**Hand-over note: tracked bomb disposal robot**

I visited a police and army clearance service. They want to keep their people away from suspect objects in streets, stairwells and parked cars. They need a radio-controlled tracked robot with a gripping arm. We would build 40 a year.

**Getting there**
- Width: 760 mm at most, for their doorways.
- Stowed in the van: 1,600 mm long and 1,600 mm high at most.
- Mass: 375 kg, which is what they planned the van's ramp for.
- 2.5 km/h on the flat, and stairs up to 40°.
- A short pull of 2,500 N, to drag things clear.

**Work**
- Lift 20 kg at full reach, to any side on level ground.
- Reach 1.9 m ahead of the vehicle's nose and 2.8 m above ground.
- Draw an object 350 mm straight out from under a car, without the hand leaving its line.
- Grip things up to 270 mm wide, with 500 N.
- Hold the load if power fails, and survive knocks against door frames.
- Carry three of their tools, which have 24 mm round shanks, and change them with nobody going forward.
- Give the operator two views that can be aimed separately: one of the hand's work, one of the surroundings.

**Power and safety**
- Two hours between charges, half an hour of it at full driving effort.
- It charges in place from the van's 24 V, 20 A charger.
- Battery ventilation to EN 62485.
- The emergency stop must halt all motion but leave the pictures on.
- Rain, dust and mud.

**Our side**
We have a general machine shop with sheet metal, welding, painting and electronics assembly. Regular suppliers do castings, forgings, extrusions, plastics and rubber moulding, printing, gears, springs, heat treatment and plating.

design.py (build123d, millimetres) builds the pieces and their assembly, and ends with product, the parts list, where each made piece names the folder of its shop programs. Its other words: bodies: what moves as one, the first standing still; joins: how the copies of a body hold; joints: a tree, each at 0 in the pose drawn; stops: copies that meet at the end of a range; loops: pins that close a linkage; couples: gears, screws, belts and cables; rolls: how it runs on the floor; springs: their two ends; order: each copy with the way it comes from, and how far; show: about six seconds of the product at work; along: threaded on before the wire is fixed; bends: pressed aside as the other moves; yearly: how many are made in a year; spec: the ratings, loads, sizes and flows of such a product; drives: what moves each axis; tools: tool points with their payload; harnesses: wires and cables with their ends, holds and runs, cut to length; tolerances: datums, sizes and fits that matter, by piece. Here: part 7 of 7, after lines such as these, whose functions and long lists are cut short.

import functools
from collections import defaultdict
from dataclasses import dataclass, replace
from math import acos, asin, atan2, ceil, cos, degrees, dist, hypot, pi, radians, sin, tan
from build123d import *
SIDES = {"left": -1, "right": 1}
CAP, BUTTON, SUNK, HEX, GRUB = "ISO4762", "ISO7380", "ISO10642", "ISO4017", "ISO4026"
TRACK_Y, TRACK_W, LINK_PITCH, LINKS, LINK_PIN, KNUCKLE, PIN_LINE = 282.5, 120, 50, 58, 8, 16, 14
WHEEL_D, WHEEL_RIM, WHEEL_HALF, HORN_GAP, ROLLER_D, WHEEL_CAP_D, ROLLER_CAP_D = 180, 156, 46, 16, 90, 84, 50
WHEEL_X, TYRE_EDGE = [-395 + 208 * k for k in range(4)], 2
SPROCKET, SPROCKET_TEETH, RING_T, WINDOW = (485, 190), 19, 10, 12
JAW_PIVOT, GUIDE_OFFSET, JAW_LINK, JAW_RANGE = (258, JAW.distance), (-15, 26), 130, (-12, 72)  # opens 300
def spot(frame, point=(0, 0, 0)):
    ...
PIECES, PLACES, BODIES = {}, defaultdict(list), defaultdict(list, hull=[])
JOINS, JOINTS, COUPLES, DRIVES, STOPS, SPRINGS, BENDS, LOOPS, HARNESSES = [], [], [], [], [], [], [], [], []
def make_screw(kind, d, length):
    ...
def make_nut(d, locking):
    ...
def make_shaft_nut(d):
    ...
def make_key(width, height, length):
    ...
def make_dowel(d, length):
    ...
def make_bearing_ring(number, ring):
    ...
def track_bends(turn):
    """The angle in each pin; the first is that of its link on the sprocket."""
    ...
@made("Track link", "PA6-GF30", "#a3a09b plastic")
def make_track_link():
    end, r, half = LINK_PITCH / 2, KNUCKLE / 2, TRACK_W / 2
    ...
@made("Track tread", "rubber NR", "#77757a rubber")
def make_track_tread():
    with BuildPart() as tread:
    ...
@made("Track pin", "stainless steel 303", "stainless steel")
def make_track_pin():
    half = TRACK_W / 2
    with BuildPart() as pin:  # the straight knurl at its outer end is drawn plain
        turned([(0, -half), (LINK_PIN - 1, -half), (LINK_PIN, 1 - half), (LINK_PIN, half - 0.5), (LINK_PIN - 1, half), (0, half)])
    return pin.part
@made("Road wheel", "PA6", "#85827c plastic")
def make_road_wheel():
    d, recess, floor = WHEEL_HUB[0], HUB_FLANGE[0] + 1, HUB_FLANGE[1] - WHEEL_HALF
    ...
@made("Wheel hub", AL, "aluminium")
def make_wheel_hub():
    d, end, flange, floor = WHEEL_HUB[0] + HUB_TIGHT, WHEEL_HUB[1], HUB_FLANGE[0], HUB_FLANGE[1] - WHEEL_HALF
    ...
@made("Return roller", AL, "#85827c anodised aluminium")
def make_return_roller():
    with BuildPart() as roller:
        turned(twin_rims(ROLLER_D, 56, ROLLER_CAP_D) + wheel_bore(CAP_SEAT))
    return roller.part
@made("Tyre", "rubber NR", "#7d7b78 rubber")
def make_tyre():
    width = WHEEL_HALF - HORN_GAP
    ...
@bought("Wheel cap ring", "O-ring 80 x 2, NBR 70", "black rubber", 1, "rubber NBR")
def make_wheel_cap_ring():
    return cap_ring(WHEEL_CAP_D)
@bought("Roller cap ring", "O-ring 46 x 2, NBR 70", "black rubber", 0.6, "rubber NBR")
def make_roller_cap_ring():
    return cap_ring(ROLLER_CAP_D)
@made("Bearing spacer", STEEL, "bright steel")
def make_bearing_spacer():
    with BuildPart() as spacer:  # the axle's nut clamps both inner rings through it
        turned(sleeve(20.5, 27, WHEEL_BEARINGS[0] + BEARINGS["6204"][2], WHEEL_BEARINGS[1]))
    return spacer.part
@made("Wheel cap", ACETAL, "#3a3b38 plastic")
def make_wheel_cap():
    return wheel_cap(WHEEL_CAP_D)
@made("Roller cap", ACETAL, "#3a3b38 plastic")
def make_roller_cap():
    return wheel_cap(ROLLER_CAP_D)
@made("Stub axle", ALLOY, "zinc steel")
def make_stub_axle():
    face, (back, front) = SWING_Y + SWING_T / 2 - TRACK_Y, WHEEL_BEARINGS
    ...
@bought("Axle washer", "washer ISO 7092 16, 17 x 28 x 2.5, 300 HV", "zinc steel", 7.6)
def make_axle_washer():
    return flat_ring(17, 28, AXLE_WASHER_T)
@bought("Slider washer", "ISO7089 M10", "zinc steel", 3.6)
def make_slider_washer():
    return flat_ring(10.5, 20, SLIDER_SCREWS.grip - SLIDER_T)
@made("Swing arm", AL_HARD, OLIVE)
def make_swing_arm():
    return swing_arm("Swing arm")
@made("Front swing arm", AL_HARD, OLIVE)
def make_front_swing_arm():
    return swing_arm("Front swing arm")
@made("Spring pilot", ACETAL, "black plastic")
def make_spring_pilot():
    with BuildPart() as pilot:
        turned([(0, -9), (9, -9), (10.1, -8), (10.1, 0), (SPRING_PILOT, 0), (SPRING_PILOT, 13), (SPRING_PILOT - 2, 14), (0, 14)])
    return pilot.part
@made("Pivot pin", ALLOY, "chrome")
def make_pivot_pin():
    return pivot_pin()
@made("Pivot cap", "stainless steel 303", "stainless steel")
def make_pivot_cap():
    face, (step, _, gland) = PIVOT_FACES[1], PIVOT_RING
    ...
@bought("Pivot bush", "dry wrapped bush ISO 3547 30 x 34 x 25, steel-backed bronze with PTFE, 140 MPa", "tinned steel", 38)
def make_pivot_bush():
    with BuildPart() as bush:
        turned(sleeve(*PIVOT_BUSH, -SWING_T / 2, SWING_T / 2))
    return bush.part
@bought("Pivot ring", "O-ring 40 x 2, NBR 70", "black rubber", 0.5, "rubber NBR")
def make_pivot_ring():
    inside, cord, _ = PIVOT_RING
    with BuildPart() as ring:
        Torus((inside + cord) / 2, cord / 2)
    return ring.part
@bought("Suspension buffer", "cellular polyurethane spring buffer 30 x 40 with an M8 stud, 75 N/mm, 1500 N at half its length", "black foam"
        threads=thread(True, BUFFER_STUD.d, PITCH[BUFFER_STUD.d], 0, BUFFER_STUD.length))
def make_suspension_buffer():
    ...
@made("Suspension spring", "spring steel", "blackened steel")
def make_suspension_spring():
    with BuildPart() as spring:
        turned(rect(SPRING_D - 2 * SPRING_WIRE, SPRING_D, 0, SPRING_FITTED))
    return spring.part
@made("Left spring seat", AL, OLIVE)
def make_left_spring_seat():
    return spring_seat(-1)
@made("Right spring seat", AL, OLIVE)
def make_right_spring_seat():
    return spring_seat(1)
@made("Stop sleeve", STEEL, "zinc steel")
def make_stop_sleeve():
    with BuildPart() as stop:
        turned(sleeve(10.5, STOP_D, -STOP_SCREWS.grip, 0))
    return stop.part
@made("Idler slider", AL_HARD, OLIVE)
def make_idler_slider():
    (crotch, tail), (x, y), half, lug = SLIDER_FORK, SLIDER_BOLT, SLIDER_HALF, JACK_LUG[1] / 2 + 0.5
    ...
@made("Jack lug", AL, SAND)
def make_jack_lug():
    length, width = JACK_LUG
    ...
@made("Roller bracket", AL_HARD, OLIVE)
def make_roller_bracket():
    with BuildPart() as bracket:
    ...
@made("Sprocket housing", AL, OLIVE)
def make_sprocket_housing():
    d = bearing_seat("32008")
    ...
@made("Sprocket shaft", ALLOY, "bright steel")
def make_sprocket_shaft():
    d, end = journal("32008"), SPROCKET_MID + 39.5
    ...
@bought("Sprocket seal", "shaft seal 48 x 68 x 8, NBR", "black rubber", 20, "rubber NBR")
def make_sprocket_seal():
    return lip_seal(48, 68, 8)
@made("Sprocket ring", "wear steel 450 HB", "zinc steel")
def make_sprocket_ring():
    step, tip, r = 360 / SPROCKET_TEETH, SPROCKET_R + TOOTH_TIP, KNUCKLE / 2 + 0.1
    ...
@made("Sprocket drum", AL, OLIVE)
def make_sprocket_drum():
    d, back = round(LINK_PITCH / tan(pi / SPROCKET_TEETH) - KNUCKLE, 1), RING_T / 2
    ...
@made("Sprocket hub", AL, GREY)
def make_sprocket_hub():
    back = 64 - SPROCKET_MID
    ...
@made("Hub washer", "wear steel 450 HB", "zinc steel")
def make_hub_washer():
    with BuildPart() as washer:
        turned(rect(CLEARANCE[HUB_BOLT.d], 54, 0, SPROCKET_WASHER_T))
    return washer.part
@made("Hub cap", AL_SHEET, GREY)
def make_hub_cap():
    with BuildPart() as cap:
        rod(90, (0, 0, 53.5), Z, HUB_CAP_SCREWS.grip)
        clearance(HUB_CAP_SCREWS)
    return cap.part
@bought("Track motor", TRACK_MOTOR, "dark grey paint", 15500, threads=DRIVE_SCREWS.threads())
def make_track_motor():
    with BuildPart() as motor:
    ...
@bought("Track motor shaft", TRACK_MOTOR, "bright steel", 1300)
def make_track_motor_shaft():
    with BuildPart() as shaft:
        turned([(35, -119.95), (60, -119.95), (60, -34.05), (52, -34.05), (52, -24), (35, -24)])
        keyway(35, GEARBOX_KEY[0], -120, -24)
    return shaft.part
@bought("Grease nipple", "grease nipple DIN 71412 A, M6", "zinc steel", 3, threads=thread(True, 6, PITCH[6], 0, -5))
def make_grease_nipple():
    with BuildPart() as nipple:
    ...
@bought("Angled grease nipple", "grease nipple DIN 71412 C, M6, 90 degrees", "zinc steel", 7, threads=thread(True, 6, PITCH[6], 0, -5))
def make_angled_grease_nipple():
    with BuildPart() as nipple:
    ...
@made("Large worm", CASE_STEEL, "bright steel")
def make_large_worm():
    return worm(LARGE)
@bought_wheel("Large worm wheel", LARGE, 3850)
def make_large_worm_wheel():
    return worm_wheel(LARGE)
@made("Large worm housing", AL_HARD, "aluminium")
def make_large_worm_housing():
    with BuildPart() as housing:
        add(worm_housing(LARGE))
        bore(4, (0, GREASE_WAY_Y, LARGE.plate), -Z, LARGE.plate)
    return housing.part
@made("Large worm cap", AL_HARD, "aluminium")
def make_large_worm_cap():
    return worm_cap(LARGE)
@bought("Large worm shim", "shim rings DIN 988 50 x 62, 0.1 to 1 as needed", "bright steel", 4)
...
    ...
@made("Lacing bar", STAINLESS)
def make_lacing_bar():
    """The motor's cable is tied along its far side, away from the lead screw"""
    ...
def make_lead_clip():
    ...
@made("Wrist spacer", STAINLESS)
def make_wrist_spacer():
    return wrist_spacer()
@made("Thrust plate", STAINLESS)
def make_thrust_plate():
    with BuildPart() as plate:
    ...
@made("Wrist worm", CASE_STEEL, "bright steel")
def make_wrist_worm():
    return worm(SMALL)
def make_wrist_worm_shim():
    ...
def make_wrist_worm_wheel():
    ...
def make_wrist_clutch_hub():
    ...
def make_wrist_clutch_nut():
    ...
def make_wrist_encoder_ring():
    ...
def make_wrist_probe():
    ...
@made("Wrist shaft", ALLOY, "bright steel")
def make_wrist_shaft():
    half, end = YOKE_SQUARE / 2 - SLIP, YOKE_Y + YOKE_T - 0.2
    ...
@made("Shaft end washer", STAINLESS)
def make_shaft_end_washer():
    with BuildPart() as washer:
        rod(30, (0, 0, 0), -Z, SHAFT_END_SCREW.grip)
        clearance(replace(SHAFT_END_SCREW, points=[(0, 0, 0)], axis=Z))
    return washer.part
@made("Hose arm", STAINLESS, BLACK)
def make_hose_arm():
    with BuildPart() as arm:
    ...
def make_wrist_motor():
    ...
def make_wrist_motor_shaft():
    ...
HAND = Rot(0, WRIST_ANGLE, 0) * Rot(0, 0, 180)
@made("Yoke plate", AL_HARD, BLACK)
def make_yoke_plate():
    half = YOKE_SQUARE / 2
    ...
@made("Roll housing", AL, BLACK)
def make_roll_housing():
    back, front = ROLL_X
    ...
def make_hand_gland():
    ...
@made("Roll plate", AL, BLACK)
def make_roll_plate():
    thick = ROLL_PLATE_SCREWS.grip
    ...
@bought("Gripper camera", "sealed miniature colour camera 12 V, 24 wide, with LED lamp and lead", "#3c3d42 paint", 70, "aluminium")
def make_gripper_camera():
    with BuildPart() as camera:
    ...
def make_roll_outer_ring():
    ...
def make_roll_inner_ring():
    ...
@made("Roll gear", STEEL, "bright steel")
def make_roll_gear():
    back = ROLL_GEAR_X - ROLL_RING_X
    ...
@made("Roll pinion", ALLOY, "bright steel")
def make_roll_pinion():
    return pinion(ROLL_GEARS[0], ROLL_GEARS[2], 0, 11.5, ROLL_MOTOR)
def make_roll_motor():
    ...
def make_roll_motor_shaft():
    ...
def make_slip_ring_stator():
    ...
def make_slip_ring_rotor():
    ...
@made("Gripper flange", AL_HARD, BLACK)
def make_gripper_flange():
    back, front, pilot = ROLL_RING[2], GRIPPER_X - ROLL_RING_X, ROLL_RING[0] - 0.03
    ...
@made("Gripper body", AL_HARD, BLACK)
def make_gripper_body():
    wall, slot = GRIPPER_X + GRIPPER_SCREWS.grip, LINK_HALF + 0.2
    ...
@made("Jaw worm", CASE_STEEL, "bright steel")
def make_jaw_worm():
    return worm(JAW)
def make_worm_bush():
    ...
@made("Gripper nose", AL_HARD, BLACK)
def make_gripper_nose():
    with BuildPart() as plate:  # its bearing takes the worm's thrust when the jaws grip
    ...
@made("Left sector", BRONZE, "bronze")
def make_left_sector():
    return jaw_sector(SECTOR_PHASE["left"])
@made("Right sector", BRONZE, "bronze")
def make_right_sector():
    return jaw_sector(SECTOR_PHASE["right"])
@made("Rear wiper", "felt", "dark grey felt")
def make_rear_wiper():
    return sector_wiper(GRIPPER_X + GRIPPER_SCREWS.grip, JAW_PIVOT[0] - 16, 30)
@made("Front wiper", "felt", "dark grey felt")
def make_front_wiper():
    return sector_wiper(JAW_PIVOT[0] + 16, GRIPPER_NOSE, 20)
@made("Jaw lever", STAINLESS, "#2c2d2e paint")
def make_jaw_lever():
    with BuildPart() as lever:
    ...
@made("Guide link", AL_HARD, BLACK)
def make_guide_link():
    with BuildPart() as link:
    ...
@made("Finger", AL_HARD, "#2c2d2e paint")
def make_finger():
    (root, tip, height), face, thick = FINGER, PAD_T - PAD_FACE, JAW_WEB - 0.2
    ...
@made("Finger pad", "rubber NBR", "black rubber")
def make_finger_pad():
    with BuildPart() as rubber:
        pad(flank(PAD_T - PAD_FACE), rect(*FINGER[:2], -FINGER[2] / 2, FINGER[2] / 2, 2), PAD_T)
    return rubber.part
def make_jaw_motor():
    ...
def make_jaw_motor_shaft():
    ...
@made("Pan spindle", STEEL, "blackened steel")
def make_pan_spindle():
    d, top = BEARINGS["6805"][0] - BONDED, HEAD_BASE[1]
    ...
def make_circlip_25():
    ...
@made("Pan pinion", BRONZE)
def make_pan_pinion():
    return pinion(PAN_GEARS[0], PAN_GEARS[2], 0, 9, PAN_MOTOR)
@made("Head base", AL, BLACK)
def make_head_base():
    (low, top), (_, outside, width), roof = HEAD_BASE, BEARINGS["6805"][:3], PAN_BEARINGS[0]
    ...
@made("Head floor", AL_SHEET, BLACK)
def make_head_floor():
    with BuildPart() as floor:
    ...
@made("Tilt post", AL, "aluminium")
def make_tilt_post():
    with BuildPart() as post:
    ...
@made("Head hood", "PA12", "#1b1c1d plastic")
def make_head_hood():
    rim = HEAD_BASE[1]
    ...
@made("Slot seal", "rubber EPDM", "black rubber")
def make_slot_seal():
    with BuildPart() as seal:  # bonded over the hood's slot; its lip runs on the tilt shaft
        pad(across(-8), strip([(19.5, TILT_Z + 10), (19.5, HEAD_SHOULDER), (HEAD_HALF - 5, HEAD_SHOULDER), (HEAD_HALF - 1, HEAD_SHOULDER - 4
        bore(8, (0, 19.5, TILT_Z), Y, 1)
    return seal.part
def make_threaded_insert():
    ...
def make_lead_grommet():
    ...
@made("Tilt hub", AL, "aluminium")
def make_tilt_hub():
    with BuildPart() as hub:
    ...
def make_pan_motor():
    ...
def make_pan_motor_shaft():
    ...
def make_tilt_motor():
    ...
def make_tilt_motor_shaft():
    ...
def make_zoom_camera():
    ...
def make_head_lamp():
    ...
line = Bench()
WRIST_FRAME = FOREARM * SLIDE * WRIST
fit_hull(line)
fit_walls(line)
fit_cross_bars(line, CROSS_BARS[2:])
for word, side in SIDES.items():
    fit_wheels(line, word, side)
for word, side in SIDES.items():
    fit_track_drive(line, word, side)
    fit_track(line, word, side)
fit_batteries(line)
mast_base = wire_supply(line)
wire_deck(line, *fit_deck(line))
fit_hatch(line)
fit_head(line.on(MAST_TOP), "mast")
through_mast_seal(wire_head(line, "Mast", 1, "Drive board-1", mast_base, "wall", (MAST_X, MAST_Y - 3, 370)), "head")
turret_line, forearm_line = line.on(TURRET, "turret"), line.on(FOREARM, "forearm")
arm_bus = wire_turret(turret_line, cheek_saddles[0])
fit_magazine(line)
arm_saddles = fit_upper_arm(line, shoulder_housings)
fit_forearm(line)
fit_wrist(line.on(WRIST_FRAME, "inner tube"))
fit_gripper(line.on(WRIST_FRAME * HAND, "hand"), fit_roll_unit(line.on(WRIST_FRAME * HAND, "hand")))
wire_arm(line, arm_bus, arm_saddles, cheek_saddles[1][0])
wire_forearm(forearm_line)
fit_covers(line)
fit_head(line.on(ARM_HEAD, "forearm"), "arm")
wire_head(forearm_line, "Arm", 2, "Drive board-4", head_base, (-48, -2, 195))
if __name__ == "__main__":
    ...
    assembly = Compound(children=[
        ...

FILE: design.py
        *[at * make_pan_motor() for at in PLACES["Pan motor"]],  # Pan motor
        *[at * make_pan_motor_shaft() for at in PLACES["Pan motor shaft"]],  # Pan motor shaft
        *[at * make_circlip_25() for at in PLACES["Circlip 25"]],  # Circlip 25
        *[at * make_tilt_motor() for at in PLACES["Tilt motor"]],  # Tilt motor
        *[at * make_tilt_motor_shaft() for at in PLACES["Tilt motor shaft"]],  # Tilt motor shaft
        *[at * make_threaded_insert() for at in PLACES["Threaded insert"]],  # Threaded insert
        *[at * make_lead_grommet() for at in PLACES["Lead grommet"]],  # Lead grommet
        *[at * make_zoom_camera() for at in PLACES["Zoom camera"]],  # Zoom camera
        *[at * make_head_lamp() for at in PLACES["Head lamp"]],  # Head lamp
        *[at * make_tie_saddle() for at in PLACES["Tie saddle"]],  # Tie saddle
        *[at * make_video_aerial() for at in PLACES["Video aerial"]],  # Video aerial
        *[at * make_video_transmitter() for at in PLACES["Video transmitter"]],  # Video transmitter
        *[at * make_shoulder_seal() for at in PLACES["Shoulder seal"]],  # Shoulder seal
        *[at * make_shoulder_motor() for at in PLACES["Shoulder motor"]],  # Shoulder motor
        *[at * make_shoulder_motor_shaft() for at in PLACES["Shoulder motor shaft"]],  # Shoulder motor shaft
        *[at * make_cheek_standoff() for at in PLACES["Cheek standoff"]],  # Cheek standoff
        *[at * make_lead_nut() for at in PLACES["Lead nut"]],  # Lead nut
        *[at * make_telescope_motor() for at in PLACES["Telescope motor"]],  # Telescope motor
        *[at * make_telescope_motor_shaft() for at in PLACES["Telescope motor shaft"]],  # Telescope motor shaft
        *[at * make_lead_screw() for at in PLACES["Lead screw"]],  # Lead screw
        *[at * make_board_case_standoff() for at in PLACES["Board case standoff"]],  # Board case standoff
        *[at * make_rangefinder() for at in PLACES["Rangefinder"]],  # Rangefinder
        *[at * make_sight_camera() for at in PLACES["Sight camera"]],  # Sight camera
        *[at * make_elbow_seal() for at in PLACES["Elbow seal"]],  # Elbow seal
        *[at * make_shoulder_encoder_ring() for at in PLACES["Shoulder encoder ring"]],  # Shoulder encoder ring
        *[at * make_elbow_encoder_ring() for at in PLACES["Elbow encoder ring"]],  # Elbow encoder ring
        *[at * make_elbow_clutch_hub() for at in PLACES["Elbow clutch hub"]],  # Elbow clutch hub
        *[at * make_elbow_worm_wheel() for at in PLACES["Elbow worm wheel"]],  # Elbow worm wheel
        *[at * make_elbow_clutch_nut() for at in PLACES["Elbow clutch nut"]],  # Elbow clutch nut
        *[at * make_elbow_motor() for at in PLACES["Elbow motor"]],  # Elbow motor
        *[at * make_elbow_motor_shaft() for at in PLACES["Elbow motor shaft"]],  # Elbow motor shaft
        *[at * make_elbow_worm_shim() for at in PLACES["Elbow worm shim"]],  # Elbow worm shim
        *[at * make_gear_case_standoff() for at in PLACES["Gear case standoff"]],  # Gear case standoff
        *[at * make_wrist_clutch_hub() for at in PLACES["Wrist clutch hub"]],  # Wrist clutch hub
        *[at * make_wrist_worm_shim() for at in PLACES["Wrist worm shim"]],  # Wrist worm shim
        *[at * make_wrist_encoder_ring() for at in PLACES["Wrist encoder ring"]],  # Wrist encoder ring
        *[at * make_wrist_worm_wheel() for at in PLACES["Wrist worm wheel"]],  # Wrist worm wheel
        *[at * make_wrist_clutch_nut() for at in PLACES["Wrist clutch nut"]],  # Wrist clutch nut
        *[at * make_wrist_motor() for at in PLACES["Wrist motor"]],  # Wrist motor
        *[at * make_wrist_motor_shaft() for at in PLACES["Wrist motor shaft"]],  # Wrist motor shaft
        *[at * make_lead_clip() for at in PLACES["Lead clip"]],  # Lead clip
        *[at * make_wrist_gland() for at in PLACES["Wrist gland"]],  # Wrist gland
        *[at * make_wrist_probe() for at in PLACES["Wrist probe"]],  # Wrist probe
        *[at * make_hand_gland() for at in PLACES["Hand gland"]],  # Hand gland
        *[at * make_roll_motor() for at in PLACES["Roll motor"]],  # Roll motor
        *[at * make_roll_motor_shaft() for at in PLACES["Roll motor shaft"]],  # Roll motor shaft
        *[at * make_slip_ring_stator() for at in PLACES["Slip ring stator"]],  # Slip ring stator
        *[at * make_slip_ring_rotor() for at in PLACES["Slip ring rotor"]],  # Slip ring rotor
        *[at * make_roll_outer_ring() for at in PLACES["Roll outer ring"]],  # Roll outer ring
        *[at * make_roll_inner_ring() for at in PLACES["Roll inner ring"]],  # Roll inner ring
        *[at * make_worm_bush() for at in PLACES["Worm bush"]],  # Worm bush
        *[at * make_jaw_motor() for at in PLACES["Jaw motor"]],  # Jaw motor
        *[at * make_jaw_motor_shaft() for at in PLACES["Jaw motor shaft"]],  # Jaw motor shaft
        *[at * make_case_cable_seal() for at in PLACES["Case cable seal"]],  # Case cable seal
        *[at * make_bus_terminator() for at in PLACES["Bus terminator"]],  # Bus terminator
        *[at * make_box_cable_seal() for at in PLACES["Box cable seal"]],  # Box cable seal
        *[at * make_clamp_handle() for at in PLACES["Clamp handle"]],  # Clamp handle
        *[at * make_bearing_ring("30205", "inner") for at in PLACES["Bearing 30205 inner ring"]],  # Bearing 30205 inner ring
        *[at * make_bearing_ring("30205", "outer") for at in PLACES["Bearing 30205 outer ring"]],  # Bearing 30205 outer ring
        *[at * make_bearing_ring("30305", "inner") for at in PLACES["Bearing 30305 inner ring"]],  # Bearing 30305 inner ring
        *[at * make_bearing_ring("30305", "outer") for at in PLACES["Bearing 30305 outer ring"]],  # Bearing 30305 outer ring
        *[at * make_bearing_ring("32008", "inner") for at in PLACES["Bearing 32008 inner ring"]],  # Bearing 32008 inner ring
        *[at * make_bearing_ring("32008", "outer") for at in PLACES["Bearing 32008 outer ring"]],  # Bearing 32008 outer ring
        *[at * make_bearing_ring("6204", "inner") for at in PLACES["Bearing 6204 inner ring"]],  # Bearing 6204 inner ring
        *[at * make_bearing_ring("6204", "outer") for at in PLACES["Bearing 6204 outer ring"]],  # Bearing 6204 outer ring
        *[at * make_bearing_ring("6805", "inner") for at in PLACES["Bearing 6805 inner ring"]],  # Bearing 6805 inner ring
        *[at * make_bearing_ring("6805", "outer") for at in PLACES["Bearing 6805 outer ring"]],  # Bearing 6805 outer ring
        *[at * make_bearing_ring("7002", "inner") for at in PLACES["Bearing 7002 inner ring"]],  # Bearing 7002 inner ring
        *[at * make_bearing_ring("7002", "outer") for at in PLACES["Bearing 7002 outer ring"]],  # Bearing 7002 outer ring
        *[at * make_bearing_ring("71905", "inner") for at in PLACES["Bearing 71905 inner ring"]],  # Bearing 71905 inner ring
        *[at * make_bearing_ring("71905", "outer") for at in PLACES["Bearing 71905 outer ring"]],  # Bearing 71905 outer ring
        *[at * make_bearing_ring("NJ1010", "inner") for at in PLACES["Bearing NJ1010 inner ring"]],  # Bearing NJ1010 inner ring
        *[at * make_bearing_ring("NJ1010", "outer") for at in PLACES["Bearing NJ1010 outer ring"]],  # Bearing NJ1010 outer ring
        *[at * make_bearing_ring("22211", "inner") for at in PLACES["Bearing 22211 inner ring"]],  # Bearing 22211 inner ring
        *[at * make_bearing_ring("22211", "outer") for at in PLACES["Bearing 22211 outer ring"]],  # Bearing 22211 outer ring
        *[at * make_screw(BUTTON, 4, 10) for at in PLACES["Button screw M4x10"]],  # Button screw M4x10
        *[at * make_screw(BUTTON, 4, 12) for at in PLACES["Button screw M4x12"]],  # Button screw M4x12
        *[at * make_screw(BUTTON, 4, 14) for at in PLACES["Button screw M4x14"]],  # Button screw M4x14
        *[at * make_screw(BUTTON, 5, 8) for at in PLACES["Button screw M5x8"]],  # Button screw M5x8
        *[at * make_screw(BUTTON, 5, 12) for at in PLACES["Button screw M5x12"]],  # Button screw M5x12
        *[at * make_screw(BUTTON, 5, 14) for at in PLACES["Button screw M5x14"]],  # Button screw M5x14
        *[at * make_screw(BUTTON, 5, 16) for at in PLACES["Button screw M5x16"]],  # Button screw M5x16
        *[at * make_screw(BUTTON, 6, 8) for at in PLACES["Button screw M6x8"]],  # Button screw M6x8
        *[at * make_screw(BUTTON, 6, 16) for at in PLACES["Button screw M6x16"]],  # Button screw M6x16
        *[at * make_screw(BUTTON, 8, 30) for at in PLACES["Button screw M8x30"]],  # Button screw M8x30
        *[at * make_screw(BUTTON, 8, 45) for at in PLACES["Button screw M8x45"]],  # Button screw M8x45
        *[at * make_screw(CAP, 3, 6) for at in PLACES["Cap screw M3x6"]],  # Cap screw M3x6
        *[at * make_screw(CAP, 3, 8) for at in PLACES["Cap screw M3x8"]],  # Cap screw M3x8
        *[at * make_screw(CAP, 3, 10) for at in PLACES["Cap screw M3x10"]],  # Cap screw M3x10
        *[at * make_screw(CAP, 3, 12) for at in PLACES["Cap screw M3x12"]],  # Cap screw M3x12
        *[at * make_screw(CAP, 3, 16) for at in PLACES["Cap screw M3x16"]],  # Cap screw M3x16
        *[at * make_screw(CAP, 4, 8) for at in PLACES["Cap screw M4x8"]],  # Cap screw M4x8
        *[at * make_screw(CAP, 4, 12) for at in PLACES["Cap screw M4x12"]],  # Cap screw M4x12
        *[at * make_screw(CAP, 4, 14) for at in PLACES["Cap screw M4x14"]],  # Cap screw M4x14
        *[at * make_screw(CAP, 4, 16) for at in PLACES["Cap screw M4x16"]],  # Cap screw M4x16
        *[at * make_screw(CAP, 4, 18) for at in PLACES["Cap screw M4x18"]],  # Cap screw M4x18
        *[at * make_screw(CAP, 4, 25) for at in PLACES["Cap screw M4x25"]],  # Cap screw M4x25
        *[at * make_screw(CAP, 4, 35) for at in PLACES["Cap screw M4x35"]],  # Cap screw M4x35
        *[at * make_screw(CAP, 4, 45) for at in PLACES["Cap screw M4x45"]],  # Cap screw M4x45
        *[at * make_screw(CAP, 5, 12) for at in PLACES["Cap screw M5x12"]],  # Cap screw M5x12
        *[at * make_screw(CAP, 5, 16) for at in PLACES["Cap screw M5x16"]],  # Cap screw M5x16
        *[at * make_screw(CAP, 5, 20) for at in PLACES["Cap screw M5x20"]],  # Cap screw M5x20
        *[at * make_screw(CAP, 5, 30) for at in PLACES["Cap screw M5x30"]],  # Cap screw M5x30
        *[at * make_screw(CAP, 5, 60) for at in PLACES["Cap screw M5x60"]],  # Cap screw M5x60
        *[at * make_screw(CAP, 5, 70) for at in PLACES["Cap screw M5x70"]],  # Cap screw M5x70
        *[at * make_screw(CAP, 6, 16) for at in PLACES["Cap screw M6x16"]],  # Cap screw M6x16
        *[at * make_screw(CAP, 6, 20) for at in PLACES["Cap screw M6x20"]],  # Cap screw M6x20
        *[at * make_screw(CAP, 8, 30) for at in PLACES["Cap screw M8x30"]],  # Cap screw M8x30
        *[at * make_screw(CAP, 8, 35) for at in PLACES["Cap screw M8x35"]],  # Cap screw M8x35
        *[at * make_screw(CAP, 8, 40) for at in PLACES["Cap screw M8x40"]],  # Cap screw M8x40
        *[at * make_screw(CAP, 8, 45) for at in PLACES["Cap screw M8x45"]],  # Cap screw M8x45
        *[at * make_screw(CAP, 10, 30) for at in PLACES["Cap screw M10x30"]],  # Cap screw M10x30
        *[at * make_screw(SUNK, 3, 8) for at in PLACES["Countersunk screw M3x8"]],  # Countersunk screw M3x8
        *[at * make_screw(SUNK, 3, 10) for at in PLACES["Countersunk screw M3x10"]],  # Countersunk screw M3x10
        *[at * make_screw(SUNK, 3, 14) for at in PLACES["Countersunk screw M3x14"]],  # Countersunk screw M3x14
        *[at * make_screw(SUNK, 4, 12) for at in PLACES["Countersunk screw M4x12"]],  # Countersunk screw M4x12
        *[at * make_screw(SUNK, 4, 16) for at in PLACES["Countersunk screw M4x16"]],  # Countersunk screw M4x16
        *[at * make_screw(SUNK, 4, 20) for at in PLACES["Countersunk screw M4x20"]],  # Countersunk screw M4x20
        *[at * make_screw(SUNK, 4, 30) for at in PLACES["Countersunk screw M4x30"]],  # Countersunk screw M4x30
        *[at * make_screw(SUNK, 5, 10) for at in PLACES["Countersunk screw M5x10"]],  # Countersunk screw M5x10
        *[at * make_screw(SUNK, 5, 12) for at in PLACES["Countersunk screw M5x12"]],  # Countersunk screw M5x12
        *[at * make_screw(SUNK, 5, 16) for at in PLACES["Countersunk screw M5x16"]],  # Countersunk screw M5x16
        *[at * make_screw(SUNK, 5, 20) for at in PLACES["Countersunk screw M5x20"]],  # Countersunk screw M5x20
        *[at * make_screw(SUNK, 5, 25) for at in PLACES["Countersunk screw M5x25"]],  # Countersunk screw M5x25
        *[at * make_screw(SUNK, 6, 16) for at in PLACES["Countersunk screw M6x16"]],  # Countersunk screw M6x16
        *[at * make_screw(SUNK, 6, 20) for at in PLACES["Countersunk screw M6x20"]],  # Countersunk screw M6x20
        *[at * make_screw(SUNK, 6, 25) for at in PLACES["Countersunk screw M6x25"]],  # Countersunk screw M6x25
        *[at * make_screw(SUNK, 8, 20) for at in PLACES["Countersunk screw M8x20"]],  # Countersunk screw M8x20
        *[at * make_screw(SUNK, 8, 25) for at in PLACES["Countersunk screw M8x25"]],  # Countersunk screw M8x25
        *[at * make_screw(SUNK, 8, 30) for at in PLACES["Countersunk screw M8x30"]],  # Countersunk screw M8x30
        *[at * make_screw(SUNK, 10, 25) for at in PLACES["Countersunk screw M10x25"]],  # Countersunk screw M10x25
        *[at * make_screw(HEX, 6, 10) for at in PLACES["Hexagon bolt M6x10"]],  # Hexagon bolt M6x10
        *[at * make_screw(HEX, 6, 12) for at in PLACES["Hexagon bolt M6x12"]],  # Hexagon bolt M6x12
        *[at * make_screw(HEX, 8, 70) for at in PLACES["Hexagon bolt M8x70"]],  # Hexagon bolt M8x70
        *[at * make_screw(HEX, 10, 25) for at in PLACES["Hexagon bolt M10x25"]],  # Hexagon bolt M10x25
        *[at * make_screw(HEX, 12, 25) for at in PLACES["Hexagon bolt M12x25"]],  # Hexagon bolt M12x25
        *[at * make_screw(GRUB, 4, 6) for at in PLACES["Set screw M4x6"]],  # Set screw M4x6
        *[at * make_screw(GRUB, 6, 6) for at in PLACES["Set screw M6x6"]],  # Set screw M6x6
        *[at * make_screw(GRUB, 6, 8) for at in PLACES["Set screw M6x8"]],  # Set screw M6x8
        *[at * make_screw(GRUB, 10, 10) for at in PLACES["Set screw M10x10"]],  # Set screw M10x10
        *[at * make_dowel(10, 20) for at in PLACES["Dowel 10x20"]],  # Dowel 10x20
        *[at * make_dowel(5, 16) for at in PLACES["Dowel 5x16"]],  # Dowel 5x16
        *[at * make_dowel(8, 18) for at in PLACES["Dowel 8x18"]],  # Dowel 8x18
        *[at * make_dowel(8, 20) for at in PLACES["Dowel 8x20"]],  # Dowel 8x20
        *[at * make_dowel(8, 24) for at in PLACES["Dowel 8x24"]],  # Dowel 8x24
        *[at * make_dowel(8, 36) for at in PLACES["Dowel 8x36"]],  # Dowel 8x36
        *[at * make_key(10, 8, 70) for at in PLACES["Key 10x8x70"]],  # Key 10x8x70
        *[at * make_key(12, 8, 50) for at in PLACES["Key 12x8x50"]],  # Key 12x8x50
        *[at * make_key(14, 9, 50) for at in PLACES["Key 14x9x50"]],  # Key 14x9x50
        *[at * make_key(16, 10, 100) for at in PLACES["Key 16x10x100"]],  # Key 16x10x100
        *[at * make_key(16, 10, 63) for at in PLACES["Key 16x10x63"]],  # Key 16x10x63
        *[at * make_key(18, 11, 125) for at in PLACES["Key 18x11x125"]],  # Key 18x11x125
        *[at * make_key(2, 2, 8) for at in PLACES["Key 2x2x8"]],  # Key 2x2x8
        *[at * make_key(3, 3, 12) for at in PLACES["Key 3x3x12"]],  # Key 3x3x12
        *[at * make_key(4, 4, 10) for at in PLACES["Key 4x4x10"]],  # Key 4x4x10
        *[at * make_key(4, 4, 12) for at in PLACES["Key 4x4x12"]],  # Key 4x4x12
        *[at * make_key(4, 4, 14) for at in PLACES["Key 4x4x14"]],  # Key 4x4x14
        *[at * make_key(5, 5, 10) for at in PLACES["Key 5x5x10"]],  # Key 5x5x10
        *[at * make_key(6, 6, 28) for at in PLACES["Key 6x6x28"]],  # Key 6x6x28
        *[at * make_key(6, 6, 32) for at in PLACES["Key 6x6x32"]],  # Key 6x6x32
        *[at * make_key(8, 7, 28) for at in PLACES["Key 8x7x28"]],  # Key 8x7x28
        *[at * make_nut(4, True) for at in PLACES["Lock nut M4"]],  # Lock nut M4
        *[at * make_nut(5, True) for at in PLACES["Lock nut M5"]],  # Lock nut M5
        *[at * make_nut(6, True) for at in PLACES["Lock nut M6"]],  # Lock nut M6
        *[at * make_nut(8, True) for at in PLACES["Lock nut M8"]],  # Lock nut M8
        *[at * make_shaft_nut(40) for at in PLACES["Shaft nut M40"]],  # Shaft nut M40
        *[at * make_shaft_nut(50) for at in PLACES["Shaft nut M50"]],  # Shaft nut M50
        *[at * make_nut(12, False) for at in PLACES["Thin nut M12"]],  # Thin nut M12
        *[at * make_nut(16, False) for at in PLACES["Thin nut M16"]],  # Thin nut M16
    ])

DRIVE_OFF, DRIVE_STEP = 300, 10


def rolled(distance):
    """Every wheel's and link's turn as the vehicle drives ahead."""
    turns, turn = {"roll": distance}, distance / LINK_PITCH * 360 / SPROCKET_TEETH
    bends = [now - drawn for now, drawn in zip(track_bends(turn), track_bends(0))]
    for word, side in SIDES.items():
        turns |= {f"{word} track": turn} | {f"{word} link {k}": bend for k, bend in enumerate(bends, 1)}
        for wheel, d in [("idler", WHEEL_D), ("return roller", ROLLER_D)] + [(f"road wheel {k + 1}", WHEEL_D) for k in range(len(WHEEL_X))]:
            turns[f"{word} {wheel}"] = -side * degrees(2 * distance / d)
    return turns

product = {
    "name": "Tracked bomb disposal robot",
    "yearly": 40,
    "pieces": PIECES,
    "bodies": BODIES,
    "joins": JOINS,
    "joints": JOINTS,
    "stops": STOPS,
    "loops": LOOPS,
    "couples": COUPLES,
    "springs": SPRINGS,
    "bends": BENDS,
    "drives": DRIVES,
    "tools": [{"on": "Gripper body-1", "at": spot(WRIST_FRAME * HAND, (JAW_PIVOT[0] + JAW_LINK + 25, 0, 0)), "payload_kg": 20}],
    "rolls": {"along": [-1, 0, 0], "wheels": []},  # it rolls on its treads, and the wheels on the tracks
    "harnesses": HARNESSES,
    "tolerances": {"together": [  # dowel holes are reamed through both pieces, screwed together; the outer piece is then opened to a slip fit
        ["Turret base", "Left cheek"], ["Turret base", "Right cheek"], ["Large worm housing", "Left cheek"], ["Large worm housing", "Deck"],
        ["Elbow worm housing", "Gear cheek"], ["Cheek pad", "Gear cheek"], ["Cheek pad", "Board cheek"], ["Roll housing", "Roll plate"], ["Gripper flange", "Gripper body"]]},
    "order": line.steps,
    "show": [
        *[{"move": {**rolled(way), "mast pan": 50 * way / DRIVE_OFF, "mast tilt": 25 * way / DRIVE_OFF}, "seconds": 0.05, "steady": True}
          for way in range(DRIVE_STEP, DRIVE_OFF + 1, DRIVE_STEP)],
        {"move": {"shoulder": 125, "elbow": 95, "wrist tilt": 10, "jaws": 65, "mast pan": 0, "arm tilt": 20}, "seconds": 2},
        {"move": {"shoulder": 140, "telescope": 170, "wrist roll": 180, "mast tilt": 0}, "seconds": 1},
        {"move": {"jaws": 5}, "seconds": 0.6},
        {"move": {"turret": 60, "shoulder": 90, "elbow": 100, "telescope": -100, "wrist tilt": -45, "arm pan": -40}, "seconds": 1.8},
    ],
    "spec": {"grams": 375000, "size": [None, 685, None], "volts": 24},
}
